Schools and clubs that teach programming want pupils to see their own code fly. They need a quadcopter kit that a class can bolt together with hand tools and without soldering, then fly indoors under its own computer. Specialist dealers sell it and supply spares, so a broken piece must be replaceable from a small stock.

Beginners will hit walls and land badly. The blades must not reach a wall, and the underside needs a clear view of the floor for a camera and a height sensor. Pupils' code must be able to signal with coloured light that is seen from every side. Rooms are dry and heated.

The kit must take items that schools already own:
- a 14.8 V, 2.3 Ah battery pack, 102 × 32 × 23 mm and 225 g, with a 60 A plug
- a Raspberry Pi 4, 85 × 56 mm, with holes on 58 × 49 mm
- its camera module, with holes on 21 × 12.5 mm

The maker has a general light workshop for machining, sheet work, printing and assembly. Regular suppliers provide castings, mouldings, extrusions, rubber parts, springs, circuit boards and hobby electronics.

| Target | Value |
|---|---|
| Yearly volume | 2,000 kits |
| Size in plan, over everything | at most 400 × 400 mm |
| Height on the floor, with pack | at most 160 mm |
| Payload | 0.2 kg |
| Take-off mass with payload | at most 1.0 kg |
| Hover without payload | 0.18 h (about 11 min) at 165 W |
| Thrust that each rotor's mounting must bear | 10 N |
| Total thrust | at least twice the take-off weight |
| Landing on one foot | 20 N upward |
| Wall bump with payload | 1 m/s, blades touch nothing |
| Floor clearance under the sensors | at least 20 mm |

**Design reasoning**

**What the flying and the crashing ask for**

At 1.0 kg the craft weighs 9.8 N, so twice its weight is about 20 N of thrust. A bump at 1 m/s carries ½ × 1.0 × 1² = 0.5 J. If the guard gives like a spring over 22 mm, the force peaks near 2 × 0.5 / 0.022 = 45 N. Thrust lifts each rotor with 10 N, and a bad landing pushes one foot up with 20 N.

**Propeller size against a 400 mm doorstep**

Large propellers hover on less power, but the width limits them. I take three-blade propellers of 127 mm, with their shafts 116.5 mm from the centre. Neighbouring discs are then 38 mm apart, and the craft is 355 mm wide over its guard. Propellers of 152 mm with the same gaps need about 406 mm. Propellers of 102 mm have 0.65 of the disc area, so the rotors need about a quarter more power and the hover time is lost.

**Four motors, no gears**

Each propeller sits directly on a bought 2306 outrunner of 2,400 rpm per volt. Hover takes about 0.023 N m at 11,400 rpm, against 0.06 N m rated. The four shafts together then take 4 × 0.023 × 1,194 rad/s = 110 W, which leaves 55 W of the 165 W for losses and electronics. Full thrust takes 0.11 N m. The motor gives 0.004 N m per ampere, so 30 A covers it. Two 4 × 9 × 4 mm ball bearings carry each rotor.

Four motors at 30 A would draw 120 A through a 60 A plug. The flight controller therefore measures the total and holds it at 60 A. Thrust follows power to the two-thirds, so 15 A each gives 4 × 10 × 0.5^0.67, about 25 N.

Two propellers turn each way. The clockwise shafts have left-hand threads, so a stopped blade tightens its nut. The propellers are moulded in PA6-GF30, because a twisted blade made 4,000 times a year in each hand justifies a mould.

**Arms that can be replaced one at a time**

A one-piece cross would save screws, but one broken arm would scrap it. Four identical arms bolt under a centre deck instead, with three M3 screws each.

A flat arm 2 mm thick and about 12 mm wide has a second moment of 12 × 2³ / 12 = 8 mm⁴. With a modulus of 7 GPa, 10 N would lift the motor nearly 30 mm. A 2 × 13 mm rib on edge has 366 mm⁴, so one stands under each arm. Thrust pulls the arm away from the rib, so the rib's hook comes up through the arm beyond the motor and holds it down. The lift falls to an estimated 3 mm. A small clamp deck, 15 mm below the centre deck, traps the ribs' inner ends.

Landing loads the rib most. At the centre deck's edge, 20 N × 74.5 mm = 1,490 N mm on 56 mm³ gives 26 MPa. The frame is phenolic laminate, good for about 100 MPa. It insulates under live boards and doesn't screen the radio, as carbon plate would.

**A guard from one repeated curve**

A full ring round each rotor protects the middle, where no wall can reach, and rings of 91 mm radius would overlap. One outer loop needs 12 spans of 105 mm, about 1.26 m, against 2.29 m for four rings.

Twelve posts stand 99.1 mm apart, so the same arc bows outward round a rotor and inward between two. In the upper tier the arcs lie alternately at two levels, so two ends overlap on every post. Below, four mounts each combine a lobe with a spoke to an arm's tip. The strips are 9 mm wide and at least 22 mm from the blade tips. They are clear polycarbonate, which bends where a brittle sheet would crack.

**Hanging the eyes, lifting the battery**

The camera looks down, so the computer and sensors hang below the frame. The battery sits on top, where it can be changed without turning the craft over. It lies between the discs, and its deck keeps 1.5 mm outside them in plan.

Two polycarbonate plates clasp each rib as a leg, with a silicone ring between them as the foot. Their tops bear on the arm, so the rib can't roll. Their noses hold a bent polycarbonate hoop with 72 addressable LEDs, which shine outward all round.

**Flat sheet for most pieces**

Frame, decks, legs and guard are routed from 2 mm sheet. At 2,000 kits, one process for twelve shapes avoids a mould for each and lets a hole move without new tooling. It asks for flat pieces and inside corners of at least 1.1 mm radius. The hoop is cut from 1 mm sheet and bent hot. Aluminium posts are turned, and foot rings are die cut. Screws, nuts, nylon posts, motors, plugs and sensor modules are bought.

**Wires that pupils only plug in**

The power board feeds four speed controllers through XT30 plugs, and each motor connects through an MR30. All soldering is done on the bench. A tie holds the battery's pigtail to the centre deck, so its solder pads take no pull. Computer, LEDs and flight controller have separate 5 V converters and fuses, so a short in one doesn't stop the others. The flight controller stands on 7 mm rubber dampers. The camera's ribbon can't bend edgewise, so two folds step it across to the computer's socket.

**Building and mending**

Motors go on the arms, and arms on the centre deck. Ribs, clamp deck and boards follow, then computer deck, hoop and legs. Computer, sensors, guard, battery deck and propellers come last. A motor or speed controller comes off with the legs in place. An arm needs the boards lifted clear of its root screw. The underside must come off first too, which is the price of the clasped ribs.

**Check against the brief**

The main switch called for below is still missing from the model that follows, and it holds up the release.

- Volume, 2,000 kits: the processes suit it; not costed.
- Plan size: met, 355 × 355 mm of 400 × 400 mm.
- Height: met, about 144 mm over the battery leads, of 160 mm.
- Payload: met at rest, with 2 N on the sensor deck's four posts, so 0.5 N a screw. Not shown for a bump. In a 45 N bump, deck and load pull sideways with 0.23 × 45 = 10 N, which bends their nylon screws to about 30 MPa, against roughly 50 MPa. But a guard that gives less than 13 mm lets the force pass 75 N, and then these screws must be steel.
- Take-off mass: missed. The budget is 800 g, or 1.0 kg loaded with no margin. Adding up the pieces gives an estimated 830 g before wires, main switch and the parts on the boards, so the loaded craft is at least 30 g over. The 24 M3 screws in the hanging decks are nylon, since steel ones would add 24 × 0.54 = 13 g. The guard keeps its steel screws, since a bump at the top of a 40 mm post could snap nylon ones. Will the buyer accept the excess, or a payload smaller by as much?
- Hover: missed at the estimated 830 g, where the rotors need about 6% more power; a flight must confirm it. At 800 g, 165 W × 0.18 h = 29.7 Wh of the pack's 34 Wh. At 830 g it is nearer 10 min for the same energy. Is that enough for the buyer?
- Rotor mounting, 10 N: met by calculation. With all four rotors at 10 N and the craft held at its middle, the highest stress is about 63 MPa, in the centre deck; the clamp deck sees 56 MPa. The laminate bears about 100 MPa.
- Total thrust: met on the estimate of 25 N, which is 2.4 times the weight even at 1.05 kg. A thrust stand must confirm it.
- Landing, 20 N: met by calculation. The clamp deck reaches 67 MPa and the centre deck about as much, against roughly 100 MPa. Legs are weaker sideways, which needs a drop test.
- Wall bump: to be tested. The gap is 22 mm, but the guard's real give is unknown. If it exceeds the gap, the strips must be stiffer.
- Floor clearance: met, 24 mm under the screw heads, where 20 mm is asked.
- Clear view down: met. The lens ends 1 mm below the sensor deck, and the rangefinder has a 10 × 7 mm window.
- Light from every side: met. The strip covers all but 2° of the hoop.
- Schools' own items: met. The decks have the 58 × 49 mm and 21 × 12.5 mm holes, and 38 mm between strap slots for the 32 mm pack.
- Small stock: met. Arm, rib and leg have one shape each; only propellers, their nuts and motors come in two hands.
- Dry, heated rooms: met, as nothing there needs sealing.

Other weak spots remain. The speed controllers hold 15 A only in the propellers' wash. A jammed blade gives no wash, and they could burn. Each one therefore limits its motor to 30 A, cuts it off after half a second without turning, and starts it again only from closed throttle. A test with a blocked blade must confirm it.

The battery plug is the only isolator, so a safe way to cut the power is missed. The power board needs a 60 A electronic switch with a button outside the discs, so that no hand reaches between live rotors. Only a long press may open it, or a knock in flight would drop the craft. Nothing cuts off a deeply discharged pack, because a cut-out would drop the craft, so it must be unplugged after use. The new switch must also open by itself before the pack falls below 4 × 3 = 12 V, but only with the motors stopped. Still to be worked out are the button's place on the guard, its lead's way past a rotor, and the heat that 60 A makes in the switch.

design.py (build123d, millimetres) builds the pieces and their assembly, and ends with product, the parts list, where each made piece names the folder of its shop programs. Its other words: bodies: what moves as one, the first standing still; joins: how the copies of a body hold; joints: a tree, each at 0 in the pose drawn; cables: drawn only; order: each copy with the way it comes from, and how far; show: about six seconds of the product at work; carries: the load of its use; yearly: how many are made in a year; spec: the ratings, loads, sizes and flows of such a product; drives: what moves each axis; tools: tool points with their payload; balances: it walks, flies, swims or balances. Part 1 of 2:

FILE: design.py
"""A programmable quadcopter kit. The nose, with the camera, points to -y."""

from math import cos, radians, sin, sqrt, tan

from build123d import *


# ---------------------------------------------------------------- plates and levels
PLATE = 2
SLOT = 2.2  # takes a plate on edge
CORNER = 1.1  # least inside radius of a routed outline
M3_HOLE, M25_HOLE, M2_HOLE = 3.2, 2.7, 2.2
ARM_Z = 78  # underside of the arms
MOTOR_Z = ARM_Z + PLATE
DECK_TOP = MOTOR_Z + PLATE

# ---------------------------------------------------------------- rotors
MOTOR_R = 116.5  # from the craft's centre
ARM_ANGLES = (225, 45, 315, 135)  # rotors 1 to 4: front right, rear left, front left, rear right
SENSES = (1, 1, -1, -1)  # 1 is anticlockwise from above
BLADE_ANGLES = (25, 75, 35, 102)

# ---------------------------------------------------------------- arm and rib: x runs outward from the craft's centre
ARM_ROOT, ARM_TIP_HOLE, ARM_TIP_R = 16.5, 168, 4.8
ARM_EDGE = [(ARM_ROOT, 4, 2), (28, 12.5, 5), (39, 12.5, 5), (47, 7, 15), (74, 4.6, 150), (100, 6.5, 30), (MOTOR_R, 13, 20), (132, 7.2, 30)]  # x, y, radius
ROOT_X, ROOT_Y = 18, 29  # battery posts; the root screws stand at (ROOT_Y, ROOT_X)
STACK = 30.5  # flight controller pattern, M3 on a square
MOTOR_PCD = 16  # four M3
SHAFT_RELIEF = 6
RIB_DEPTH, RIB_START, RIB_END = 13, 5, 150
HOOK_BACK, HOOK_TIP, HOOK_PEAK, HOOK_NOSE = 137, 164, (141.5, 10.3), 5
RIB_TAB = (8, 13)  # into both decks
TIE_X, TIE_W = 62.5, 2.5
DECK_REACH, DECK_WING = 39, 12.5  # centre deck, along and across an arm
CENTRE_POST_X, CENTRE_POST_L = 9, RIB_DEPTH + PLATE
CLAMP_HALF = 15
CLAMP_Z = ARM_Z - RIB_DEPTH - PLATE

# ---------------------------------------------------------------- legs and LED hoop
LEG_HOLES, LEG_HOLE_Z = (88, 141), 70.5
LEG_TOP, LEG_INNER, LEG_OUTER, LEG_UNDER = ARM_Z, 65.5, 149, 65  # both plates bear on the arm, so that the rib can't roll
LEG_RELIEF = (13, 8, 5)  # half widths above and below, and depth, of the notch that lets the motor screws out
LEG_BOW, LEG_KNEE, LEG_HOLLOW = (141, 34), (102, 58), (114.5, 30)
LEG_WINDOW = [(112.5, 62.5), (121, 50), (127.5, 27), (136.5, 46), (140, 62.5)]
FOOT_X, FOOT_D, FOOT_EYE = 113.5, 10, 4.5
NOSE_X, NOSE_Z, NOSE_H = 60.5, 61, 2
HOOP_R, HOOP_T, HOOP_H = 63, 1, 13
HOOP_Z = ARM_Z - RIB_DEPTH - HOOP_H
HOOP_WINDOW = (3 * PLATE + 0.5, NOSE_H + 0.4)
LAP, LAP_LUG, LAP_SCREWS, LAP_SCREW_Z = (78, 102), 2.5, (83, 97), 63.5  # at the tail; degrees, and heights
LAP_STEP, HOOP_FLAT = HOOP_T + 0.02, 1.2  # between the two layers of the lap; straight between the hoop's arcs
LEDS, LED_SIZE, STRIP_W, STRIP_T = 72, 3.5, 8, 0.3
STRIP_GAP, STRIP_LEADS = 2, 74  # degrees: between the strip's ends, at the lap's step, and where its leads enter

# ---------------------------------------------------------------- guard: one arc serves lobes and waists
LOBE_R, LOBE_ANGLE, GUARD_W, GUARD_POST_L = 91, 66, 9, 40
SPOKE_BLEND = 7
CHORD = 2 * LOBE_R * sin(radians(LOBE_ANGLE / 2))
LOBE_C = CHORD / 2 + LOBE_R * sin(radians(LOBE_ANGLE - 45))
CORNER_POST_R = LOBE_C * sqrt(2) + LOBE_R
GUARD_LOW, GUARD_HIGH = ARM_Z - 2 * PLATE, ARM_Z + GUARD_POST_L

# ---------------------------------------------------------------- decks above and below
POST_D, POST_THREAD, BATTERY_POST_L = 5, 8, 32
BATTERY_DECK_Z = DECK_TOP + BATTERY_POST_L
BATTERY_DECK_EDGE = [(0, 27, 25), (14, 33, 5), (18, 46, 4), (27, 46, 6), (37, 36, 8), (37, 24, 5), (29, 14, 10)]
BATTERY_DECK_HOLES = [(24, 41), (24, 34.5), (31.5, 34)]
BATTERY_DECK_SLOT = (30, 27.5)
HANG_R, HANG_L = 23, 20
COMPUTER_DECK_Z = MOTOR_Z - HANG_L - PLATE
LOWER_X, LOWER_Y, LOWER_L, LOWER_EAR = 32.5, 32, 30, 4.5
SENSOR_DECK_Z = COMPUTER_DECK_Z - LOWER_L - PLATE
SENSOR_DECK_HOLES = [(25, 25.5), (25, 32.5)]
CAMERA_Y, CAMERA_POSTS, CAMERA_POST_L = -47, (32, 14), 15
CAMERA_DECK_Z = SENSOR_DECK_Z + PLATE + CAMERA_POST_L
CAMERA_HOLES = (21, 12.5)  # Raspberry Pi camera pattern, M2
CAMERA_BOARD = (25, 24, 1)
CAMERA_REAR = CAMERA_BOARD[1] - 2 - CAMERA_HOLES[1] / 2  # the edge with the ribbon; the front holes lie 2 from the other
CAMERA_SOCKET = (21, 5.4, 2.5)  # for the ribbon, on the board's back
CARD_NOTCH = (20, 28)  # width, and distance from the centre: room to pinch the computer's card
RANGER_Y, RANGER_PITCH, RANGER_BOARD = -24, 20, (26, 11, 1.6)
RECEIVER, RECEIVER_AT, TAPE_T = (20, 14, 5), (17, 3), 1  # behind the header plug
PI_BOARD, PI_HOLES, PI_EDGE, PI_FRONT, PI_POST_L = (85, 56, 1.4), (58, 49), 3.5, -29.5, 6  # Raspberry Pi pattern, M2.5
PI_Z = COMPUTER_DECK_Z - PI_POST_L - PI_BOARD[2]  # its parts hang below this face
PIN_PITCH, PIN, PIN_ROWS, HEADER_H = 2.54, (0.64, 0.64, 8.5), 20, 2.5  # its 40-pin header
HEADER_PLUG_ROWS, HEADER_PLUG_L = 6, 14  # one crimp housing on pins 1 to 12
PI_RIBBON, PI_RIBBON_SOCKET = (46.5, -16.5), (2.6, 22, 5.5)  # its camera socket: place on the board, and size
RIBBON_FOLD_Y, RIBBON_FOLD_R, RIBBON_BEND_R = -16, 1.5, 5

# ---------------------------------------------------------------- bought motor 2306: z from the arm's top
BASE_D, BASE_FOOT_D, BASE_NECK_D, BASE_RIM_Z, BASE_T = 27, 21.5, 24, 2, 3
BASE_WINDOW_R, BASE_WINDOW_X, BASE_WINDOW_OUT = 6, 12.8, 12.3
COLUMN_D, COLUMN_SEAT_D, COLUMN_TOP, WEB_D = 11, 12.4, 12.2, 7.8
BEARING_ID, BEARING_OD, BEARING_W = 4, 9, 4  # 684ZZ
BEARING_SEAT = BEARING_OD - 0.01  # a light press
BEARING_Z = (2, COLUMN_TOP - BEARING_W)
STATOR_D, STATOR_H, STATOR_Z, TEETH, TOOTH_W, YOKE_D, SHOE_T, COIL_RISE = 23, 6, 5.5, 12, 1.7, 13.6, 0.8, 1.6
POLES, MAGNET_T, MAGNET_H, MAGNET_ARC, BOND = 14, 1.05, 7, 21, 0.02
MAGNET_Z, FINGER = STATOR_Z + (STATOR_H - MAGNET_H) / 2, (0.9, 1.5)  # width and length of the cap's fingers between the magnets
RING_OD, RING_ID, RING_Z, RING_H = 27.2, 25.6, 4, 9.5
CAP_D, CAP_Z, CAP_BAND, CAP_SHOULDER, CAP_CEILING, CAP_TOP, CAP_BOSS_D = 28.8, 11.5, 16, (25.4, 18), 15.5, 19, 10
SPOKES, SPOKE_W, VENT_IN, VENT_OUT = 6, 2.2, 5.6, 11.6
SHAFT_D, SHAFT_TOP, THREAD_FROM, COLLAR_D, COLLAR_STEP = 5, 32, 23.5, 7, (5.4, 0.6)  # propeller seat, M5 x 0.8
PRELOAD_CORD, PRELOAD_GAP, SHAFT_TAP = 0.6, 0.48, 5  # a rubber ring under the lower bearing takes up the end play
SHAFT_END = BEARING_Z[0] - PRELOAD_GAP
LEAD_IN = 0.3

BLADES, HUB_D, HUB_H, HUB_BORE, DRAFT = 3, 13, 6.5, 5.1, 1
BLADE_Z, BLADE_EDGE = 0.9, 0.9  # height of the trailing edge; a land at both edges lets the mould fill
# radius, leading edge, trailing edge, pitch angle, thickness
BLADE = [(4.5, 3.4, -3.6, 28, 2), (11, 4.2, -4.6, 28, 1.9), (19, 5.2, -6.2, 26, 1.8), (28, 5.6, -7.2, 23, 1.7), (38, 5.4, -7.2, 20, 1.55),
         (48, 4.2, -6.6, 17, 1.4), (57, 1.8, -5.8, 14, 1.3), (63.2, -1.6, -5, 12, 1.15)]

# ---------------------------------------------------------------- boards
STACK_POST_L, DAMPER_D, DAMPER_H, STUD_L = 6, 6.5, 7, 5  # the dampers keep the flight controller's sockets and card clear of the power board's parts
POWER_BOARD, FLIGHT_BOARD, ESC_BOARD = (58, 41, 1.6), (37, 37, 1.2), (32, 13, 1.2)
POWER_NECK, POWER_HEAD = (14.5, 32.5), (17, 46.5)  # half width and end of a tongue between the rear posts, for shunts and capacitors
POWER_Z = DECK_TOP + STACK_POST_L
FLIGHT_Z = POWER_Z + POWER_BOARD[2] + DAMPER_H
POWER_TOP, FLIGHT_TOP = POWER_Z + POWER_BOARD[2], FLIGHT_Z + FLIGHT_BOARD[2]
BATTERY_PAD, BATTERY_PAD_HOLE = (4, 26), 2.9  # for 12 AWG
LEAD_PAD_X, LEAD_PAD_PITCH = 20.4, 3  # three pads for the computer's lead on +x, three for the LED lead on -x
MICRO_PLUG, MICRO_AT = (13, 10.6, 6.5), (-FLIGHT_BOARD[0] / 2 - 0.7, 0, FLIGHT_TOP + 1.4)
POWER_SOCKET_Y, RADIO_SOCKET_Y, SIGNAL_SOCKET_X, SOCKET_PITCH = -5, 6.5, 3.6, 1.25  # JST GH
ESC_INNER = 14  # from the board's origin, under its gate driver, to its inner end
ESC_PHASE_X, ESC_SUPPLY, ESC_SIGNAL = 15.9, (-11.6, 4.2), (-12.4, 0.9)  # pads: x, and y from the middle
SLEEVE_X, SLEEVE_L, SLEEVE_T, ESC_UNDER, ESC_OVER = 39.5, 33.5, 0.3, 1.3, 2.3
ESC_X = SLEEVE_X + 1 + ESC_INNER
ESC_Z = MOTOR_Z + SLEEVE_T + ESC_UNDER
ESC_TOP = ESC_Z + ESC_BOARD[2]
SLEEVE_W, SLEEVE_H = ESC_BOARD[1] + 2 * SLEEVE_T, ESC_UNDER + ESC_BOARD[2] + ESC_OVER + 2 * SLEEVE_T

# ---------------------------------------------------------------- plugs of the drives, and ties
SHROUD, NOSE_L = 0.7, 6  # wall of the half that has the pins, and how far the other half enters it
XT30, XT30_PITCH, XT30_PLUG_L = (10.2, 5.2), 5, 9.5  # Amass XT30: across and high
XT30_AT, XT30_FACE, XT30_BODY, XT30_LEGS = (21.2, 13.3), 8, 4, (5, 5.5)  # XT30PW: middle of its pins; from there to its face, its body's length, its legs
XT30_PIN, XT30_PIN_HOLE, XT30_LEG, XT30_LEG_HOLE, XT30_THROUGH = 1.6, 1.9, 0.6, 1, 1
XT30_Z = POWER_TOP + XT30[1] / 2
MR30, MR30_PITCH, MR30_SOCKET_L, MR30_PLUG_L, MR30_CUP = (11.6, 5.3), 3.5, 7, 4.5, (2, 4)  # Amass MR30; its solder cups' diameter and length
MR30_X = SLEEVE_X + SLEEVE_L + MR30_SOCKET_L
TIE_T = 0.8
PIGTAIL_D, PIGTAIL_TIE_Y, USB_D, USB_TIE = 4, 32.5, 3, (150, 43)  # the USB lead's side of the rear post, in degrees, and its tie's height

# ---------------------------------------------------------------- battery
BATTERY = (102, 32, 23)
BATTERY_Z = BATTERY_DECK_Z + PLATE
BATTERY_TOP = BATTERY_Z + BATTERY[2]
STRAP_W, STRAP_T, BUCKLE, BUCKLE_BAR = 20, 1, (25.5, 13), 2.5
XT60, XT60_PITCH, XT60_AT, XT60_LEAN, BALANCE_PLUG = (15.6, 8, 16), 7.2, (-3, 46, 117), (22, -12), (8, 4, 14.8)
PIGTAIL_W = XT60_PITCH + PIGTAIL_D
STRAP_Y = BATTERY[1] / 2 + BALANCE_PLUG[1]
LED_PLUG, LED_PLUG_AT, LED_PLUG_PITCH = (14, 8, 4.5), (-1.5, -31), 2.5

UP = (Align.CENTER, Align.CENTER, Align.MIN)
DOWN = (Align.CENTER, Align.CENTER, Align.MAX)


# ================================================================ helpers
def polar(r, angle):
    return r * cos(radians(angle)), r * sin(radians(angle))


def turned(x, y, angle):
    return x * cos(radians(angle)) - y * sin(radians(angle)), x * sin(radians(angle)) + y * cos(radians(angle))


def four(x, y):
    return [(x, y), (-x, y), (-x, -y), (x, -y)]


def outline(corners):
    """A sketch from corners (x, y, radius)."""
    with BuildSketch() as sketch:
        with BuildLine():
            Polyline([c[:2] for c in corners], close=True)
        make_face()
        for x, y, radius in corners:
            if radius:
                fillet(sketch.vertices().sort_by_distance((x, y, 0))[0], radius)
    return sketch.sketch


def section(points):
    """Half the section of a round piece, from (diameter, z)."""
    with BuildSketch(Plane.XZ) as sketch:
        with BuildLine():
            Polyline([(d / 2, z) for d, z in points], close=True)
        make_face()
    return sketch.sketch


def both_sides(half):
    """Corners on the +x side, completed by their mirror images."""
    return half + [(-x, y, r) for x, y, r in reversed(half) if x]


def all_round(quarter):
    return both_sides(quarter + [(x, -y, r) for x, y, r in reversed(quarter)])


def make_arm():
    with BuildPart() as arm:
        edge = ARM_EDGE + [(ARM_TIP_HOLE + ARM_TIP_R, ARM_TIP_R - 0.3, 4)]
        extrude(outline([(x, -y, r) for x, y, r in edge] + edge[::-1]), PLATE, dir=(0, 0, 1))
        with BuildSketch():
            with Locations(turned(ROOT_X, ROOT_Y, -45), turned(ROOT_Y, ROOT_X, -45), (STACK / sqrt(2), 0), (ARM_TIP_HOLE, 0)):
                Circle(M3_HOLE / 2)
            with Locations((MOTOR_R, 0)):
                Circle(SHAFT_RELIEF / 2)
                with PolarLocations(MOTOR_PCD / 2, 4, 45):
                    Circle(M3_HOLE / 2)
            with Locations(((HOOK_BACK - CORNER + RIB_END) / 2, 0)):
                SlotCenterToCenter(RIB_END - HOOK_BACK + CORNER, SLOT)
        extrude(amount=PLATE, mode=Mode.SUBTRACT)
    return arm.part


def make_rib():
    """Stands on edge under an arm; y = 0 is the arm's underside. Its hook swings up through the arm's slot."""
    with BuildPart() as rib:
        (a, b), low, head, throat = RIB_TAB, -RIB_DEPTH, 2.5, SLOT
        stack, tie = STACK / sqrt(2), TIE_W / 2 + 1.5
        extrude(outline([
            (RIB_START, low, 1), (a, low, CORNER), (a, low - PLATE, 0.5), (b, low - PLATE, 0.5), (b, low, CORNER), (RIB_END, low, 2),
            (RIB_END, throat, CORNER), (HOOK_TIP, throat, 0.5), (HOOK_TIP, HOOK_NOSE, 1.5), (*HOOK_PEAK, 4), (HOOK_BACK, 4, 3), (HOOK_BACK, 0, CORNER),
            (TIE_X + tie, 0, 0), (TIE_X + tie, -1.6, CORNER), (TIE_X - tie, -1.6, CORNER), (TIE_X - tie, 0, 0),
            (stack + 4.5, 0, 0.5), (stack + 4.5, -head, CORNER), (ARM_ROOT - 0.5, -head, CORNER), (ARM_ROOT - 0.5, PLATE, 0.5),
            (b, PLATE, CORNER), (b, 2 * PLATE, 0.5), (a, 2 * PLATE, 0.5), (a, PLATE, CORNER), (RIB_START, PLATE, 1)]), PLATE, dir=(0, 0, 1))
        with Locations([(x, LEG_HOLE_Z - ARM_Z, PLATE) for x in LEG_HOLES]):
            Hole(M3_HOLE / 2)
    return rib.part


def tab_slots():
    with BuildSketch() as slots:
        with PolarLocations(sum(RIB_TAB) / 2, 4, 45):
            SlotCenterToCenter(RIB_TAB[1] - RIB_TAB[0] + CORNER + 0.4, SLOT)
    return slots.sketch


def make_centre_deck():
    with BuildPart() as deck:
        extrude(outline([(*turned(DECK_REACH, side * DECK_WING, a), 4) for a in range(45, 360, 90) for side in (-1, 1)]), PLATE, dir=(0, 0, 1))
        extrude(tab_slots(), PLATE, mode=Mode.SUBTRACT)
        with BuildSketch():
            with Locations(*four(ROOT_X, ROOT_Y), *four(ROOT_Y, ROOT_X), *four(STACK / 2, STACK / 2), (CENTRE_POST_X, 0), (-CENTRE_POST_X, 0)):
                Circle(M3_HOLE / 2)
            with PolarLocations(HANG_R, 4):
                Circle(M3_HOLE / 2)
            with Locations((0, PIGTAIL_TIE_Y)), GridLocations(PIGTAIL_W + TIE_T, 0, 2, 1):  # for the tie on the battery's pigtail
                Circle(M3_HOLE / 2)
            with Locations((0, 14), (0, -14)):  # lightening
                SlotOverall(9, 6)
        extrude(amount=PLATE, mode=Mode.SUBTRACT)
    return deck.part


def make_clamp_deck():
    """Presses the ribs' inner ends up against the centre deck"""
    with BuildPart() as deck:
        with BuildSketch():
            RectangleRounded(2 * CLAMP_HALF, 2 * CLAMP_HALF, 4)
        extrude(amount=PLATE)
        extrude(tab_slots(), PLATE, mode=Mode.SUBTRACT)
        with Locations((CENTRE_POST_X, 0, PLATE), (-CENTRE_POST_X, 0, PLATE)):
            Hole(M3_HOLE / 2)
    return deck.part


def round_post(length):
    """Aluminium, tapped M3 from both ends."""
    with BuildPart() as post:
        Cylinder(POST_D / 2, length, align=UP)
        chamfer(post.edges().filter_by(GeomType.CIRCLE), LEAD_IN)
        if length < 2 * POST_THREAD + 6:
            Cylinder(1.5, length, align=UP, mode=Mode.SUBTRACT)
        else:
            with Locations(Pos(0, 0, 0), Pos(0, 0, length) * Rot(180, 0, 0)):
                Cylinder(1.5, POST_THREAD, align=UP, mode=Mode.SUBTRACT)
                Cylinder(1.25, POST_THREAD + 1.5, align=UP, mode=Mode.SUBTRACT)
    return post.part


def make_battery_post():
    return round_post(BATTERY_POST_L)


def make_centre_post():
    return round_post(CENTRE_POST_L)


# ================================================================ clear polycarbonate plates
def make_leg():
    """x from the craft's centre, y above the floor. Two plates clasp each rib; their noses carry the LED hoop."""
    with BuildPart() as leg:
        foot = Vector(FOOT_X, FOOT_D / 2)
        toe, heel = foot + polar(FOOT_EYE, -47), foot + polar(FOOT_EYE, 155)
        with BuildSketch() as sketch:
            with BuildLine():
                Polyline((LEG_OUTER, LEG_HOLE_Z), (LEG_OUTER, LEG_TOP), (LEG_INNER, LEG_TOP), (LEG_INNER, NOSE_Z + NOSE_H), (NOSE_X, NOSE_Z + NOSE_H),
                         (NOSE_X, NOSE_Z), (LEG_INNER + 2, NOSE_Z), (LEG_INNER + 9, LEG_UNDER), (LEG_HOLES[0], LEG_UNDER))
                ThreePointArc((LEG_HOLES[0], LEG_UNDER), LEG_KNEE, LEG_HOLLOW)
                RadiusArc(LEG_HOLLOW, heel, 56)
                ThreePointArc(heel, foot + polar(FOOT_EYE, 235), toe)
                ThreePointArc(toe, LEG_BOW, (LEG_OUTER, LEG_HOLE_Z))
            make_face()
            for corner, radius in (((LEG_OUTER, LEG_TOP), 2), ((LEG_INNER, LEG_TOP), 2), ((LEG_INNER, NOSE_Z + NOSE_H), CORNER), ((NOSE_X, NOSE_Z), 0.8),
                                   ((NOSE_X, NOSE_Z + NOSE_H), 0.8), ((LEG_INNER + 2, NOSE_Z), 5), ((LEG_INNER + 9, LEG_UNDER), 8), ((LEG_HOLES[0], LEG_UNDER), 20), (LEG_HOLLOW, 20)):
                fillet(sketch.vertices().sort_by_distance(corner)[0], radius)
        extrude(amount=PLATE)
        wide, narrow, deep = LEG_RELIEF
        relief = both_sides([(wide, PLATE, 0), (wide, 0, 0), (narrow, -deep, 3)])
        extrude(outline([(MOTOR_R + x, LEG_TOP + y, r) for x, y, r in relief]), PLATE, dir=(0, 0, 1), mode=Mode.SUBTRACT)
        with BuildSketch() as window:
            with BuildLine():
                ThreePointArc(*LEG_WINDOW[:3])
                ThreePointArc(*LEG_WINDOW[2:])
                Line(LEG_WINDOW[-1], LEG_WINDOW[0])
            make_face()
            fillet(window.vertices(), 1.8)
        extrude(amount=PLATE, mode=Mode.SUBTRACT)
        with Locations(*[(x, LEG_HOLE_Z, PLATE) for x in LEG_HOLES], (foot.X, foot.Y, PLATE)):
            Hole(M3_HOLE / 2)
    return leg.part


def make_foot_ring():
    with BuildPart() as ring:
        Cylinder(FOOT_D / 2, PLATE, align=UP)
        Hole(M3_HOLE / 2)
    return ring.part


def make_guard_arc():
    """Its chord lies on x, and it bows toward +y."""
    with BuildPart() as arc:
        ends = [(-CHORD / 2, 0), (CHORD / 2, 0)]
        with BuildLine(mode=Mode.PRIVATE) as middle:
            RadiusArc(*ends, LOBE_R)
        with BuildSketch():
            SlotArc(middle.edge(), GUARD_W)
            with Locations(ends):
                Circle(M3_HOLE / 2, mode=Mode.SUBTRACT)
        extrude(amount=PLATE)
    return arc.part


def make_guard_mount():
    """A whole lobe with its spoke to the arm's tip; the origin is the lobe's centre."""
    with BuildPart() as mount:
        posts = [polar(LOBE_R, a) for a in (-LOBE_ANGLE, 0, LOBE_ANGLE)]
        tip = (LOBE_R - CORNER_POST_R + ARM_TIP_HOLE, 0)
        with BuildLine(mode=Mode.PRIVATE) as middle:
            ThreePointArc(*posts)
        with BuildSketch() as sketch:
            SlotArc(middle.edge(), GUARD_W)
            SlotCenterPoint(((tip[0] + LOBE_R - 1) / 2, 0), tip, GUARD_W)
            fillet(sketch.vertices().sort_by_distance((LOBE_R - GUARD_W / 2, 0, 0))[:2], SPOKE_BLEND)
            with Locations(*posts, tip):
                Circle(M3_HOLE / 2, mode=Mode.SUBTRACT)
        extrude(amount=PLATE)
    return mount.part


def make_guard_brace():
    """Doubles the spoke, and brings the corner post level with the side posts."""
    with BuildPart() as brace:
        pitch = CORNER_POST_R - ARM_TIP_HOLE
        with BuildSketch():
            SlotCenterToCenter(pitch, GUARD_W)
            with GridLocations(pitch, 0, 2, 1):
                Circle(M3_HOLE / 2, mode=Mode.SUBTRACT)
        extrude(amount=PLATE)
    return brace.part


def make_battery_deck():
    with BuildPart() as deck:
        extrude(outline(all_round(BATTERY_DECK_EDGE)), PLATE, dir=(0, 0, 1))
        with BuildSketch():
            with Locations([p for hole in [(ROOT_X, ROOT_Y), *BATTERY_DECK_HOLES] for p in four(*hole)]):
                Circle(M3_HOLE / 2)
            with Locations(four(*BATTERY_DECK_SLOT)):
                SlotOverall(7, M3_HOLE)
            with GridLocations(0, 2 * STRAP_Y + STRAP_T, 1, 2):
                SlotOverall(STRAP_W + 1, 3)
            RectangleRounded(34, 18, 5)  # lightening
        extrude(amount=PLATE, mode=Mode.SUBTRACT)
    return deck.part


PI_POSTS = [(side * PI_HOLES[1] / 2, PI_FRONT + PI_EDGE + along) for side in (-1, 1) for along in (0, PI_HOLES[0])]
CAMERA_POST_XY = [(x, CAMERA_Y + y) for x, y in four(CAMERA_POSTS[0] / 2, CAMERA_POSTS[1] / 2)]
CAMERA_SCREW_XY = [(x, CAMERA_Y + y) for x, y in four(CAMERA_HOLES[0] / 2, CAMERA_HOLES[1] / 2)]
RANGER_SCREW_XY = [(side * RANGER_PITCH / 2, RANGER_Y) for side in (-1, 1)]
HANG_XY = [polar(HANG_R, a) for a in range(0, 360, 90)]


def make_computer_deck():
    with BuildPart() as deck:
        x, y = LOWER_X + LOWER_EAR, LOWER_Y + LOWER_EAR
        side = [(x, y, 4), (x, y - 10, 4), (x - 8, y - 20, 8)]
        notch = [(CARD_NOTCH[0] / 2, -y, 2), (CARD_NOTCH[0] / 2, -CARD_NOTCH[1], 3)]
        extrude(outline(both_sides(side + [(x, -y, r) for x, y, r in reversed(side)] + notch)), PLATE, dir=(0, 0, 1))
        with BuildSketch():
            with Locations(*four(LOWER_X, LOWER_Y), *HANG_XY):
                Circle(M3_HOLE / 2)
            with Locations(PI_POSTS):
                Circle(M25_HOLE / 2)
            RectangleRounded(32, 32, 6)  # lightening
        extrude(amount=PLATE, mode=Mode.SUBTRACT)
    return deck.part


def make_sensor_deck():
    with BuildPart() as deck:
        x, y, nose = LOWER_X + LOWER_EAR, LOWER_Y + LOWER_EAR, CAMERA_POSTS[0] / 2 + LOWER_EAR
        extrude(outline(both_sides([(0, y - 6, 60), (x, y + 1, 4), (x, y - 14, 4), (x - 6, y - 22, 8), (x - 6, 22 - y, 8), (x, 14 - y, 4), (x, -y, 4),
                                    (nose, -y - 2, 3), (nose, CAMERA_Y - 9, 6), (nose - 4, CAMERA_Y - 15, 6), (nose - 4, CAMERA_Y - 21, 2), (0, CAMERA_Y - 18.5, 50)])), PLATE, dir=(0, 0, 1))
        lens_window = [(11, CAMERA_Y + 9.5, 3), (11, CAMERA_Y - 11, 5), (13, CAMERA_Y - 17.5, 1.2), (0, CAMERA_Y - 15, 40)]
        extrude(outline(both_sides(lens_window)), PLATE, dir=(0, 0, 1), mode=Mode.SUBTRACT)
        with BuildSketch():
            with Locations(*four(LOWER_X, LOWER_Y), *CAMERA_POST_XY, *RANGER_SCREW_XY, *[p for hole in SENSOR_DECK_HOLES for p in four(*hole)]):
                Circle(M3_HOLE / 2)
            with Locations((0, RANGER_Y)):  # the rangefinder's window
                RectangleRounded(10, 7, 2)
            with Locations((0, 18)):  # lightening
                RectangleRounded(36, 13, 6)
        extrude(amount=PLATE, mode=Mode.SUBTRACT)
    return deck.part


def make_camera_deck():
    with BuildPart() as deck:
        x, y = CAMERA_POSTS[0] / 2 + LOWER_EAR, CAMERA_POSTS[1] / 2 + LOWER_EAR
        notch, floor = CAMERA_SOCKET[0] / 2 + 1.5, CAMERA_REAR - CAMERA_SOCKET[1] - 0.75  # clears the ribbon's socket
        with BuildSketch():
            add(outline(both_sides([(x, -y, 4), (x, y, 4), (notch + 1.5, y, 2), (notch - 0.5, floor, 2)])))
            with GridLocations(*CAMERA_POSTS, 2, 2):
                Circle(M3_HOLE / 2, mode=Mode.SUBTRACT)
            with GridLocations(*CAMERA_HOLES, 2, 2):
                Circle(M2_HOLE / 2, mode=Mode.SUBTRACT)
            RectangleRounded(14, 14, 3, mode=Mode.SUBTRACT)  # clears the parts on the camera's back
        extrude(amount=PLATE)
    return deck.part


def hoop_arcs(start, end):
    """Centre, inside radius, first and last angle of the hoop's arcs. They close in by one thickness a turn, so that the ends lie on each other."""
    centre = Vector(LAP_STEP / 4, HOOP_FLAT / 2)
    return [(centre, HOOP_R + LAP_STEP / 2, start, 180), (-centre, HOOP_R, 180, 360), (centre, HOOP_R - LAP_STEP / 2, 360, 360 + end)]


def on_hoop(angle, out, z):
    """A place so far out from the hoop's inside, with x pointing outward. The angle runs from the outer end of the lap once round."""
    centre, radius = next((c, r) for c, r, _, last in hoop_arcs(*LAP) if angle <= last)
    return Pos(centre + (*polar(radius + out, angle), z)) * Rot(0, 0, angle)


def hoop_band(out, thick, start, end):
    with BuildSketch() as band:
        with BuildLine():
            inner, outer = ([CenterArc(c, r + lift, first, last - first) for c, r, first, last in hoop_arcs(start, end)] for lift in (out, out + thick))
            for side in (inner, outer):
                for arc, following in zip(side, side[1:]):
                    Line(arc @ 1, following @ 0)
            Line(inner[0] @ 0, outer[0] @ 0)
            Line(inner[-1] @ 1, outer[-1] @ 1)
        make_face()
    return band.sketch


def make_led_hoop():
    """Bent hot over a form. Its ends overlap at the tail, and two screws join them above the LED strip."""
    with BuildPart() as hoop:
        extrude(hoop_band(0, HOOP_T, *LAP), HOOP_H, dir=(0, 0, 1))
        centre = hoop_arcs(*LAP)[0][0]
        with BuildSketch():
            add(hoop_band(0, HOOP_T, *LAP))
            add(outline([(centre.X, centre.Y, 0), *[(centre.X + x, centre.Y + y, 0) for x, y in (polar(2 * HOOP_R, a) for a in LAP)]]), mode=Mode.INTERSECT)
        extrude(amount=HOOP_H + LAP_LUG)
        with Locations((0, 0, NOSE_Z + NOSE_H / 2 - HOOP_Z)), PolarLocations(HOOP_R, 4, 45):
            Box(5 * HOOP_T, *HOOP_WINDOW, mode=Mode.SUBTRACT)
        with Locations([on_hoop(a, 0, LAP_SCREW_Z - HOOP_Z) * Rot(0, 90, 0) for a in LAP_SCREWS]):
            Cylinder(M2_HOLE / 2, 4 * HOOP_T, mode=Mode.SUBTRACT)
    return hoop.part


# ================================================================ motor: bought whole, wound and balanced
def base_windows():
    """Four windows between the feet; the leads leave through one, under the rim."""
    with BuildSketch() as windows:
        with PolarLocations(BASE_WINDOW_X, 4):
            Circle(BASE_WINDOW_R)
        Circle(BASE_WINDOW_OUT, mode=Mode.INTERSECT)
        fillet([v for v in windows.vertices() if abs(Vector(v).length - BASE_WINDOW_OUT) < 0.01 and min(abs(v.X), abs(v.Y)) > 1], 1.4)
    return windows.sketch


def make_motor_base():
    with BuildPart() as base:
        c, (low, high) = LEAD_IN, BEARING_Z
        revolve(section([
            (BEARING_SEAT + 2 * c, 0), (BASE_FOOT_D, 0), (BASE_NECK_D, BASE_RIM_Z), (BASE_D, BASE_RIM_Z), (BASE_D, BASE_T), (COLUMN_SEAT_D, BASE_T),
            (COLUMN_SEAT_D, STATOR_Z), (COLUMN_D, STATOR_Z), (COLUMN_D, COLUMN_TOP - c), (COLUMN_D - 2 * c, COLUMN_TOP), (BEARING_SEAT + 2 * c, COLUMN_TOP),
            (BEARING_SEAT, COLUMN_TOP - c), (BEARING_SEAT, high), (WEB_D, high), (WEB_D, low + BEARING_W), (BEARING_SEAT, low + BEARING_W), (BEARING_SEAT, c)]), Axis.Z)
        extrude(base_windows(), BASE_T, mode=Mode.SUBTRACT)
        with PolarLocations(MOTOR_PCD / 2, 4, 45):
            Cylinder(1.5, BASE_T, align=UP, mode=Mode.SUBTRACT)
    return base.part


def cap_vents():
    with BuildSketch() as vents:
        Circle(VENT_OUT)
        Circle(VENT_IN, mode=Mode.SUBTRACT)
        with PolarLocations(VENT_OUT / 2 + 1, SPOKES):
            Rectangle(VENT_OUT, SPOKE_W, mode=Mode.SUBTRACT)
        fillet(vents.vertices(), 1.4)
    return vents.sketch


def make_rotor_cap():
    with BuildPart() as cap:
        c, seat = LEAD_IN, RING_Z + RING_H
        revolve(section([
            (RING_OD + 2 * c, CAP_Z), (CAP_D, CAP_Z), (CAP_D, CAP_BAND), CAP_SHOULDER, (CAP_BOSS_D + 1, CAP_TOP - 0.5), (CAP_BOSS_D, CAP_TOP), (SHAFT_D, CAP_TOP),
            (SHAFT_D, CAP_CEILING + c), (SHAFT_D + 2 * c, CAP_CEILING), (RING_ID, CAP_CEILING), (RING_ID, seat), (RING_OD, seat), (RING_OD, CAP_Z + c)]), Axis.Z)
        extrude(cap_vents(), CAP_TOP, mode=Mode.SUBTRACT)
        # A shoulder and fingers set the magnets' height and pitch
        bore, stop = RING_ID - 2 * MAGNET_T, MAGNET_Z + MAGNET_H
        revolve(section([(bore, stop), (RING_ID, stop), (RING_ID, CAP_CEILING), (bore, CAP_CEILING)]), Axis.Z)
        with Locations((0, 0, stop)), PolarLocations((bore + RING_ID) / 4, POLES, (MAGNET_ARC + 360 / POLES) / 2):
            Box(MAGNET_T - 0.2, *FINGER, align=DOWN)
    return cap.part


def make_rotor_ring():
    """Carries the magnets and closes their flux."""
    with BuildPart() as ring:
        with Locations((0, 0, RING_Z)):
            Cylinder(RING_OD / 2, RING_H, align=UP)
            Cylinder(RING_ID / 2, RING_H, align=UP, mode=Mode.SUBTRACT)
        chamfer(ring.edges().filter_by(GeomType.CIRCLE).group_by(Axis.Z)[-1].sort_by(SortBy.RADIUS)[-1], LEAD_IN)
    return ring.part


def make_shaft():
    with BuildPart() as shaft:
        c, (step_d, step_h) = LEAD_IN, COLLAR_STEP
        revolve(section([
            (2, SHAFT_END), (BEARING_ID - 2 * c, SHAFT_END), (BEARING_ID, SHAFT_END + c), (BEARING_ID, COLUMN_TOP), (step_d, COLUMN_TOP), (step_d, COLUMN_TOP + step_h),
            (COLLAR_D, COLUMN_TOP + step_h), (COLLAR_D, CAP_CEILING), (SHAFT_D, CAP_CEILING), (SHAFT_D, SHAFT_TOP - 0.6),
            (SHAFT_D - 1.2, SHAFT_TOP), (0, SHAFT_TOP), (0, SHAFT_END + SHAFT_TAP + 1.5), (1.6, SHAFT_END + SHAFT_TAP + 1), (1.6, SHAFT_END + SHAFT_TAP), (2, SHAFT_END + SHAFT_TAP)]), Axis.Z)
    return shaft.part


def make_stator_core():
    with BuildPart() as core:
        with BuildSketch(Plane.XY.offset(STATOR_Z)):
            Circle(STATOR_D / 2)
            Circle(STATOR_D / 2 - SHOE_T, mode=Mode.SUBTRACT)
            with PolarLocations(STATOR_D / 2, TEETH, 180 / TEETH):
                Rectangle(3, 1.3, mode=Mode.SUBTRACT)
            with PolarLocations((YOKE_D + STATOR_D) / 4 - 0.4, TEETH):
                Rectangle((STATOR_D - YOKE_D) / 2, TOOTH_W)
            Circle(YOKE_D / 2)
            Circle(COLUMN_D / 2 + BOND, mode=Mode.SUBTRACT)
        extrude(amount=STATOR_H)
        chamfer(core.edges().filter_by(GeomType.CIRCLE).group_by(SortBy.RADIUS)[0], 0.15)
    return core.part


def make_winding():
    """Twelve coils, wider toward the shoes, and their cross-overs."""
    with BuildPart() as winding:
        inner, outer, middle = YOKE_D / 2 + 0.1, STATOR_D / 2 - SHOE_T - 0.35, STATOR_Z + STATOR_H / 2
        step = (outer - inner) / 2
        for tooth in range(TEETH):
            for start, width, rise in ((inner, 3.4, COIL_RISE - 0.5), (inner + step, 4.4, COIL_RISE)):
                with BuildSketch(Plane((*polar(start, tooth * 360 / TEETH), middle), (0, 0, 1), (*polar(1, tooth * 360 / TEETH), 0))):
                    RectangleRounded(STATOR_H + 2 * rise, width, 1.5)
                    Rectangle(STATOR_H, TOOTH_W, mode=Mode.SUBTRACT)
                extrude(amount=step)
        revolve(section([(2 * inner - 0.6, STATOR_Z - 1.3), (2 * inner + 1.2, STATOR_Z - 1.3), (2 * inner + 1.2, STATOR_Z - 0.5), (2 * inner - 0.6, STATOR_Z - 0.5)]), Axis.Z)
    return winding.part


def make_magnet():
    with BuildPart() as magnet:
        outside, low = RING_ID - 2 * BOND, MAGNET_Z
        revolve(section([(outside - 2 * MAGNET_T, low), (outside, low), (outside, low + MAGNET_H), (outside - 2 * MAGNET_T, low + MAGNET_H)]), Axis.Z, MAGNET_ARC)
    return magnet.part


def make_inner_ring():
    with BuildPart() as ring:
        Cylinder(2.8, BEARING_W, align=UP)
        Hole(BEARING_ID / 2)
        chamfer(ring.edges().filter_by(GeomType.CIRCLE).group_by(SortBy.RADIUS)[0], 0.15)
    return ring.part


def make_outer_ring():
    with BuildPart() as ring:
        revolve(section([(7.8, 0), (BEARING_OD, 0), (BEARING_OD, BEARING_W), (7.8, BEARING_W), (7.8, BEARING_W - 0.3), (5.7, BEARING_W - 0.3), (5.7, 0.3), (7.8, 0.3)]), Axis.Z)
        chamfer(ring.edges().filter_by(GeomType.CIRCLE).group_by(SortBy.RADIUS)[-1], 0.15)
    return ring.part


def make_preload_ring():
    with BuildPart() as ring:
        Torus((BEARING_ID + PRELOAD_CORD) / 2, PRELOAD_CORD / 2)
    return ring.part


# ================================================================ propellers
def blade_section(radius, lead, trail, pitch, thick, sense):
    """A flat-bottomed aerofoil."""
    rise = (lead - trail) * tan(radians(pitch))
    at = lambda share, lift: (radius, sense * (trail + share * (lead - trail)), BLADE_Z + share * rise + lift)
    with BuildLine() as foil:
        Polyline(at(0, BLADE_EDGE), at(0, 0), at(1, 0), at(1, BLADE_EDGE))
        Spline([at(share, BLADE_EDGE + full * (thick - BLADE_EDGE)) for share, full in ((1, 0), (0.9, 0.65), (0.68, 1), (0.35, 0.7), (0, 0))])
    return Face(foil.wire())


def propeller(sense):
    with BuildPart() as blade:
        loft([blade_section(*row, sense) for row in BLADE])
    with BuildPart() as prop:
        Cone(HUB_D / 2, HUB_D / 2 - HUB_H * tan(radians(DRAFT)), HUB_H, align=UP, rotation=(0, 0, 180 / BLADES))
        with PolarLocations(0, BLADES):
            add(blade.part)
        Cylinder(HUB_BORE / 2, HUB_H, align=UP, mode=Mode.SUBTRACT)
    return prop.part


def make_propeller_ccw():
    return propeller(1)


def make_propeller_cw():
    return propeller(-1)


# ================================================================ circuit boards, bare
def supply_socket_places():
    """For each arm, the middle of its XT30's pins; the socket faces sideways, away from the craft's centre."""
    quarters = [[1 if v > 0 else -1 for v in polar(1, angle)] for angle in ARM_ANGLES]
    return [Pos(sx * XT30_AT[0], sy * XT30_AT[1]) * Rot(0, 0, 90 - 90 * sx) for sx, sy in quarters]


def make_power_board():
    with BuildPart() as board:
        x, y, (neck, neck_end), (head, head_end) = POWER_BOARD[0] / 2, POWER_BOARD[1] / 2, POWER_NECK, POWER_HEAD
        extrude(outline(both_sides([(x, -y, 1.5), (x, y, 1.5), (neck, y, 2), (neck, neck_end, 1.2), (head, neck_end, 1), (head, head_end, 3)])), POWER_BOARD[2], dir=(0, 0, 1))
        with BuildSketch():
            with GridLocations(STACK, STACK, 2, 2):
                Circle(M3_HOLE / 2)
            with Locations(BATTERY_PAD, (-BATTERY_PAD[0], BATTERY_PAD[1])):
                Circle(BATTERY_PAD_HOLE / 2)
            with Locations(supply_socket_places()):
                with GridLocations(0, XT30_PITCH, 1, 2):
                    Circle(XT30_PIN_HOLE / 2)
                with Locations(XT30_LEGS, (XT30_LEGS[0], -XT30_LEGS[1])):
                    Circle(XT30_LEG_HOLE / 2)
        extrude(amount=POWER_BOARD[2], mode=Mode.SUBTRACT)
    return board.part


def make_flight_controller():
    with BuildPart() as board:
        with BuildSketch():
            RectangleRounded(*FLIGHT_BOARD[:2], 3)
            with GridLocations(STACK, STACK, 2, 2):
                Circle(M3_HOLE / 2, mode=Mode.SUBTRACT)
        extrude(amount=FLIGHT_BOARD[2])
    return board.part


def make_speed_controller():
    with BuildPart() as board:
        with BuildSketch(), Locations((-ESC_INNER, 0)):
            RectangleRounded(*ESC_BOARD[:2], 1, align=(Align.MIN, Align.CENTER))
        extrude(amount=ESC_BOARD[2])
    return board.part


# ================================================================ bought units
def make_sleeve():
    """Heat-shrink tube round the speed controller."""
    with BuildPart() as sleeve:
        with BuildSketch(Plane.YZ):
            with Locations((0, SLEEVE_H / 2)):
                RectangleRounded(SLEEVE_W, SLEEVE_H, 1.2)
        extrude(amount=SLEEVE_L)
        with BuildSketch(Plane.YZ.offset(ESC_X - ESC_INNER - SLEEVE_X)):
            with Locations((0, SLEEVE_H / 2)):
                RectangleRounded(SLEEVE_W - 2 * SLEEVE_T, SLEEVE_H - 2 * SLEEVE_T, 0.9)
        extrude(amount=ESC_BOARD[0], mode=Mode.SUBTRACT)
        with BuildSketch(Plane.YZ):
            with Locations((0, SLEEVE_H / 2)):
                RectangleRounded(SLEEVE_W - 2, SLEEVE_H - 2 * SLEEVE_T, 0.9)
        extrude(amount=SLEEVE_L, mode=Mode.SUBTRACT)
    return sleeve.part


def make_cable_tie():
    """Round sleeve and arm, with its head and a clipped tail."""
    with BuildPart() as tie:
        w, low, high, t = SLEEVE_W / 2, -PLATE, SLEEVE_H, TIE_T
        with BuildSketch(Plane.YZ):
            add(outline([(-w - t, low - t, 1), (w + t, low - t, 1), (w + t, high + t, 1.8), (-w - t, high + t, 1.8)]))
            add(outline([(-w, low, 0.3), (w, low, 0.3), (w, high, 1.2), (-w, high, 1.2)]), mode=Mode.SUBTRACT)
        extrude(amount=TIE_W / 2, both=True)
        with Locations((0, w + 1.6, high / 2 + 1)):
            Box(TIE_W + 1.6, 3, 3.4)
        with Locations((0, w + 6.5, high / 2 + 1.5)):
            Box(TIE_W, 8, t)
    return tie.part


def lead_tie(width, height, radius):
    """A tie drawn tight round a bundle of this size, and clipped flush at its head, which lies on -y."""
    with BuildPart() as tie:
        with BuildSketch():
            RectangleRounded(width + 2 * TIE_T, height + 2 * TIE_T, radius + TIE_T)
            RectangleRounded(width, height, radius, mode=Mode.SUBTRACT)
        extrude(amount=TIE_W / 2, both=True)
        with Locations((0, -height / 2 - TIE_T / 2)):
            Box(3.4, 3, TIE_W + 1.6, align=(Align.CENTER, Align.MAX, Align.CENTER))
    return tie.part


def make_pigtail_tie():
    """Holds the battery's pigtail down on the centre deck, so that its solder pads take no pull"""
    return lead_tie(PIGTAIL_W, PLATE + PIGTAIL_D, 0.3)


def make_usb_tie():
    """Round the USB lead and a lower post"""
    return lead_tie(6.4, 5.5 + USB_D, 1.5)


def keyed(size, wall=0):
    """A plug's section across x, keyed by chamfers on its +y side."""
    with BuildSketch(Plane.YZ) as sketch:
        Rectangle(size[0] - 2 * wall, size[1] - 2 * wall)
        chamfer(sketch.vertices().group_by(Axis.X)[-1], 1.4 - wall / 2)
    return sketch.sketch


def shrouded_half(size, length, way):
    """The half of a pair that has the pins. x = 0 is its mouth, and its body lies that way along x."""
    with BuildPart() as half:
        extrude(keyed(size), length, dir=(way, 0, 0))
        extrude(keyed(size, SHROUD), NOSE_L, dir=(way, 0, 0), mode=Mode.SUBTRACT)
    return half.part


def entering_half(size, length, way):
    with BuildPart() as half:
        extrude(keyed(size), length, dir=(way, 0, 0))
        extrude(keyed(size, SHROUD - 0.02), NOSE_L, dir=(-way, 0, 0))
    return half.part


def make_supply_socket():
    """XT30PW, female, with two bent pins and two legs through the power board. x = 0 is its face."""
    with BuildPart() as socket:
        add(entering_half(XT30, XT30_BODY, -1))
        drop = XT30[1] / 2 + POWER_BOARD[2] + XT30_THROUGH
        for y in (-XT30_PITCH / 2, XT30_PITCH / 2):
            with BuildLine():
                FilletPolyline((-XT30_BODY, y, 0), (-XT30_FACE, y, 0), (-XT30_FACE, y, -drop), radius=XT30_PIN)
            with BuildSketch(Plane.YZ.offset(-XT30_BODY)), Locations((y, 0)):
                Circle(XT30_PIN / 2)
            sweep()
        with Locations((XT30_LEGS[0] - XT30_FACE, 0, 0)):
            Box(XT30_LEG, 2 * XT30_LEGS[1] + XT30_LEG, XT30_LEG, align=UP)
            with GridLocations(0, 2 * XT30_LEGS[1], 1, 2):
                Box(XT30_LEG, XT30_LEG, drop, align=DOWN)
    return socket.part


def make_supply_plug():
    """XT30, male, on a speed controller's leads."""
    return shrouded_half(XT30, XT30_PLUG_L, 1)


def make_motor_socket():
    """MR30; its three solder cups lie on the speed controller's phase pads."""
    with BuildPart() as socket:
        add(shrouded_half(MR30, MR30_SOCKET_L, -1))
        with BuildSketch(Plane.YZ.offset(-MR30_SOCKET_L)):
            with GridLocations(MR30_PITCH, 0, 3, 1):
                Circle(MR30_CUP[0] / 2)
            Rectangle(*MR30, align=(Align.CENTER, Align.MAX), mode=Mode.SUBTRACT)
        extrude(amount=-MR30_CUP[1])
    return socket.part


def make_motor_plug():
    """MR30, on a motor's three leads."""
    return entering_half(MR30, MR30_PLUG_L, 1)


def make_led_strip():
    with BuildPart() as strip:
        start, pitch = LAP[0] + STRIP_GAP / 2, (360 - STRIP_GAP) / LEDS
        extrude(hoop_band(HOOP_T + BOND, STRIP_T, start, start - STRIP_GAP), STRIP_W, dir=(0, 0, 1))
        with Locations([on_hoop(start + (k + 0.5) * pitch, HOOP_T + 0.85, STRIP_W / 2) for k in range(LEDS)]):
            Box(1.4, LED_SIZE, LED_SIZE)
    return strip.part


def make_computer():
    """Raspberry Pi 4: x from its card end, parts on z = 0 and up, the card's socket behind."""
    with BuildPart() as pi:
        with BuildSketch():
            RectangleRounded(*PI_BOARD[:2], 3, align=(Align.MIN, Align.CENTER))
            with Locations((PI_EDGE + PI_HOLES[0] / 2, 0)), GridLocations(*PI_HOLES, 2, 2):
                Circle(M25_HOLE / 2, mode=Mode.SUBTRACT)
        extrude(amount=-PI_BOARD[2])
        for x, y, size in ((29, 4.5, (15, 15, 2.4)), (45, 4.5, (10, 15, 1.1)), (12, 14, (11, 13, 1.7)), (59, 10, (6, 6, 1)), (59, -4, (8, 8, 1)), (11, -16, (5, 5, 1)),
                           (4, 0, (2.6, 22, 5.5)), (*PI_RIBBON, PI_RIBBON_SOCKET), (54, -23, (7, 14, 6)), (PI_EDGE + PI_HOLES[0] / 2, PI_HOLES[1] / 2, (51, 5, HEADER_H))):
            with Locations((x, y, 0)):
                Box(*size, align=UP)
        with Locations((PI_EDGE + PI_HOLES[0] / 2, PI_HOLES[1] / 2, 0)), GridLocations(PIN_PITCH, PIN_PITCH, PIN_ROWS, 2):
            Box(*PIN, align=UP)
        for x, y, size in ((7.5, 0, (11.5, 12, 1.4)), (0, 0, (5, 11, 0.9)), (11, -16, (4, 4, 0.8)), (20, 12, (3, 1.6, 1)), (30, -8, (3, 1.6, 1))):
            with Locations((x, y, -PI_BOARD[2])):
                Box(*size, align=DOWN)
    return pi.part


def make_computer_ports():
    """Its USB and Ethernet sockets."""
    with BuildPart() as ports:
        for y, size in ((-19, (17.5, 14.5, 16)), (-1, (17.5, 14.5, 16)), (17.8, (21.3, 16, 13.5))):
            with Locations((PI_BOARD[0] + 2.5, y, 0)):
                Box(*size, align=(Align.MAX, Align.CENTER, Align.MIN))
        with Locations((PI_BOARD[0] - 4, -1, 0)):
            Box(3, 40, 1, align=UP)
        with Locations([(PI_BOARD[0] + 2.5, y, z) for y in (-19, -1) for z in (4, 12)]):
            Box(2 * 9, 12, 4.5, mode=Mode.SUBTRACT)
        with Locations((PI_BOARD[0] + 2.5, 17.8, 7)):
            Box(2 * 12, 11.8, 8.5, mode=Mode.SUBTRACT)
    return ports.part

def make_header_plug():
    """Crimp housing for 2.54 mm pins; z = 0 is its mouth."""
    with BuildPart() as plug:
        Box(HEADER_PLUG_ROWS * PIN_PITCH, 2 * PIN_PITCH, HEADER_PLUG_L, align=UP)
        with GridLocations(PIN_PITCH, PIN_PITCH, HEADER_PLUG_ROWS, 2):
            Box(PIN[0] - 0.04, PIN[1], HEADER_PLUG_L, align=UP, mode=Mode.SUBTRACT)
            with Locations((0, 0, PIN[2] - HEADER_H)):
                Box(1.8, 1.8, HEADER_PLUG_L, align=UP, mode=Mode.SUBTRACT)
    return plug.part


def make_usb_plug():
    """USB-A, angled; x = 0 is the socket's mouth."""
    with BuildPart() as plug:
        with BuildSketch(Plane.YZ):
            RectangleRounded(15, 7.4, 2)
        extrude(amount=11)
        Box(2 * 9, 12, 4.54)
    return plug.part


def make_micro_plug():
    """Micro-B; x = 0 is the socket's mouth."""
    with BuildPart() as plug:
        with BuildSketch(Plane.YZ.offset(-1.3)):
            RectangleRounded(*MICRO_PLUG[1:], 2)
        extrude(amount=1.3 - MICRO_PLUG[0])
        with BuildSketch(Plane.YZ):
            RectangleRounded(6.8, 1.8, 0.5)
        extrude(amount=1.3, both=True)
    return plug.part


def make_camera():
    """z = 0 is the board's back; the lens looks down."""
    with BuildPart() as camera:
        with BuildSketch():
            with Locations((0, CAMERA_REAR - CAMERA_BOARD[1] / 2)):
                RectangleRounded(*CAMERA_BOARD[:2], 2)
            with GridLocations(*CAMERA_HOLES, 2, 2):
                Circle(M2_HOLE / 2, mode=Mode.SUBTRACT)
        extrude(amount=-CAMERA_BOARD[2])
        Box(14, 14, 6, align=DOWN)
        revolve(section([(0, -6), (12, -6), (12, -13), (14, -13), (14, -18), (11, -18), (9, -17), (0, -17.6)]), Axis.Z)
        with Locations((0, CAMERA_REAR - CAMERA_SOCKET[1] / 2, 0)):
            Box(*CAMERA_SOCKET, align=UP)
        Box(6, 6, 1, align=UP)
    return camera.part


def make_rangefinder():
    with BuildPart() as ranger:
        with BuildSketch():
            RectangleRounded(*RANGER_BOARD[:2], 3)
            with GridLocations(RANGER_PITCH, 0, 2, 1):
                Circle(M3_HOLE / 2, mode=Mode.SUBTRACT)
        extrude(amount=RANGER_BOARD[2])
        Box(4.9, 2.5, 1.6, align=DOWN)
        with Locations((0, 2.5, RANGER_BOARD[2])):
            Box(8, 4.5, 3, align=UP)
    return ranger.part


def block(size, radius):
    with BuildPart() as part:
        Box(*size, align=UP)
        fillet(part.edges().filter_by(Axis.X), radius)
    return part.part


def make_receiver():
    return block(RECEIVER, 1.5)


def make_tape(under):
    with BuildPart() as tape:
        Box(under[0] - 2, under[1] - 2, TAPE_T, align=UP)
    return tape.part


def make_led_plug():
    return block(LED_PLUG, 0.6)


def make_balance_plug():
    return block(BALANCE_PLUG, 0.4)


def make_xt60(male):
    """One half of the pair, keyed by chamfers on its minus side. The male half has a shroud, which the female half enters."""
    with BuildPart() as plug:
        Box(*XT60, align=DOWN if male else UP)
        chamfer(plug.edges().filter_by(Axis.Z).group_by(Axis.X)[-1], 2.4)
        with GridLocations(XT60_PITCH, 0, 2, 1):
            Cylinder(2.9, 7, align=DOWN, mode=Mode.SUBTRACT if male else Mode.ADD)
    return plug.part


def make_battery():
    with BuildPart() as pack:
        half, high = BATTERY[0] / 2, BATTERY[2]
        with BuildSketch(Plane.XZ):
            add(outline([(-half, 0, 12), (half, 0, 2), (half, high, 2), (-half, high, 10)]))
        extrude(amount=BATTERY[1] / 2, both=True)
        fillet([e for face in pack.faces().filter_by(Axis.Y) for e in face.edges()], 1.5)
    return pack.part


BUCKLE_AT = (0, -STRAP_Y - STRAP_T - BUCKLE_BAR / 2, BATTERY_TOP + 2 - BUCKLE[1] / 2)


def make_buckle():
    with BuildPart() as buckle:
        with BuildSketch(Plane.XZ):
            RectangleRounded(*BUCKLE, 2)
            Rectangle(BUCKLE[0] - 2 * BUCKLE_BAR, BUCKLE[1] - 2 * BUCKLE_BAR, mode=Mode.SUBTRACT)
        extrude(amount=BUCKLE_BAR / 2, both=True)
    return buckle.part


def make_strap():
    """From the buckle down through both slots of the deck, over the battery, through the buckle and back over itself."""
    with BuildPart() as strap:
        y, t, low, high, rear = STRAP_Y, STRAP_T, BATTERY_DECK_Z, BATTERY_TOP, BATTERY[1] / 2
        bars = [(BUCKLE_AT[1], BUCKLE_AT[2] + side * (BUCKLE[1] - BUCKLE_BAR) / 2) for side in (-1, 1)]
        inside = [(-y, bars[0][1], 0), (-y, low, 0.3), (y, low, 0.3), (y, BATTERY_Z, 1), (rear, high, 1.5), (-y - t, high, 0)]
        outside = [(-y - t, high + 2 * t, 0), (rear + 8, high + 2 * t, 0), (rear + 8, high + t, 0), (rear + t - 0.2, high + t, 0), (y + t, BATTERY_Z, 2), (y + t, low - t, 1.3),
                   (-y - t, low - t, 1.3), (-y - t, bars[0][1], 0)]
        with BuildSketch(Plane.YZ):
            add(outline(inside + outside))
            with Locations(bars):
                RectangleRounded(BUCKLE_BAR + 2 * t, BUCKLE_BAR + 2 * t, 1.2)
                Rectangle(BUCKLE_BAR, BUCKLE_BAR, mode=Mode.SUBTRACT)
        extrude(amount=STRAP_W / 2, both=True)
    return strap.part


# ================================================================ standard parts
def make_button_screw(d, length):
    """ISO 7380."""
    head, high, key = {3: (5.7, 1.65, 2), 2.5: (4.7, 1.4, 1.5)}[d]
    with BuildPart() as screw:
        with BuildSketch(Plane.XZ):
            with BuildLine():
                Polyline((0.4 * head / 2, high), (0, high), (0, -length), (0.38 * d, -length), (d / 2, 0.12 * d - length), (d / 2, 0), (head / 2, 0), (head / 2, 0.25))
                RadiusArc((head / 2, 0.25), (0.4 * head / 2, high), -0.6 * head)
            make_face()
        revolve(axis=Axis.Z)
        with BuildSketch(Plane.XY.offset(high)):
            RegularPolygon(key / 2, 6, major_radius=False, rotation=15)
        extrude(amount=-0.65 * high, mode=Mode.SUBTRACT)
    return screw.part


def make_pan_screw(length):
    """ISO 7045 M2."""
    with BuildPart() as screw:
        revolve(section([(0, -length), (1.5, -length), (2, 0.25 - length), (2, 0), (4, 0), (4, 0.7), (3.4, 1.3), (2.4, 1.6), (0, 1.6)]), Axis.Z)
        with Locations((0, 0, 1.6)), PolarLocations(0, 2, 0, 180):
            Box(2, 0.45, 1.8, mode=Mode.SUBTRACT)
    return screw.part


def hexagon(flats, high, d, collar=0, bored=None, stud=0):
    """Nuts and posts. collar: the nylon insert's height; bored: thread depth from below; stud: a male end on top."""
    with BuildPart() as part:
        with BuildSketch():
            RegularPolygon(flats / 2, 6, major_radius=False)
        extrude(amount=high)
        c = 0.06 * flats
        revolve(section([(0, 0), (flats, 0), (1.2 * flats, 1.3 * c), (1.2 * flats, high - 1.3 * c), (flats, high), (0, high)]), Axis.Z, mode=Mode.INTERSECT)
        if collar:
            revolve(section([(0, high), (0.95 * flats, high), (0.95 * flats, high + collar - 0.4), (0.8 * flats, high + collar), (0, high + collar)]), Axis.Z)
        if stud:
            with Locations((0, 0, high)):
                Cylinder(d / 2, stud, align=UP)
        Cylinder(d / 2, bored or high + collar, align=UP, mode=Mode.SUBTRACT)
    return part.part


def make_propeller_nut():
    """M5 flanged locknut."""
    with BuildPart() as nut:
        add(hexagon(8, 4.4, SHAFT_D, collar=1.6))
        revolve(section([(SHAFT_D, 0), (11.8, 0), (11.8, 0.9), (8, 1.9), (SHAFT_D, 1.9)]), Axis.Z)
    return nut.part


def make_washer():
    """ISO 7089 M2."""
    with BuildPart() as washer:
        Cylinder(2.5, 0.3, align=UP)
        Hole(M2_HOLE / 2)
    return washer.part


def make_damper():
    with BuildPart() as damper:
        d, h = DAMPER_D, DAMPER_H
        revolve(section([(3, 0), (d, 0), (d, 2), (d - 0.8, h / 2), (d, h - 2), (d, h), (3, h), (3, h + STUD_L), (0, h + STUD_L), (0, h - 1.5), (3, h - 1.5)]), Axis.Z)
    return damper.part


# ================================================================ places
FLIP = Rot(180, 0, 0)
ARMS = [Rot(0, 0, a) for a in ARM_ANGLES]
MOTORS = [arm * Pos(MOTOR_R, 0, MOTOR_Z) for arm in ARMS]
ROTORS = [Pos(*polar(MOTOR_R, a), MOTOR_Z) * Rot(0, 0, blade) for a, blade in zip(ARM_ANGLES, BLADE_ANGLES)]
ON_EDGE = Rot(90, 0, 0)  # a plate's y points up and its z to -y
COMPUTER = Location(Plane((0, PI_FRONT, PI_Z), (0, 1, 0), (0, 0, -1)))
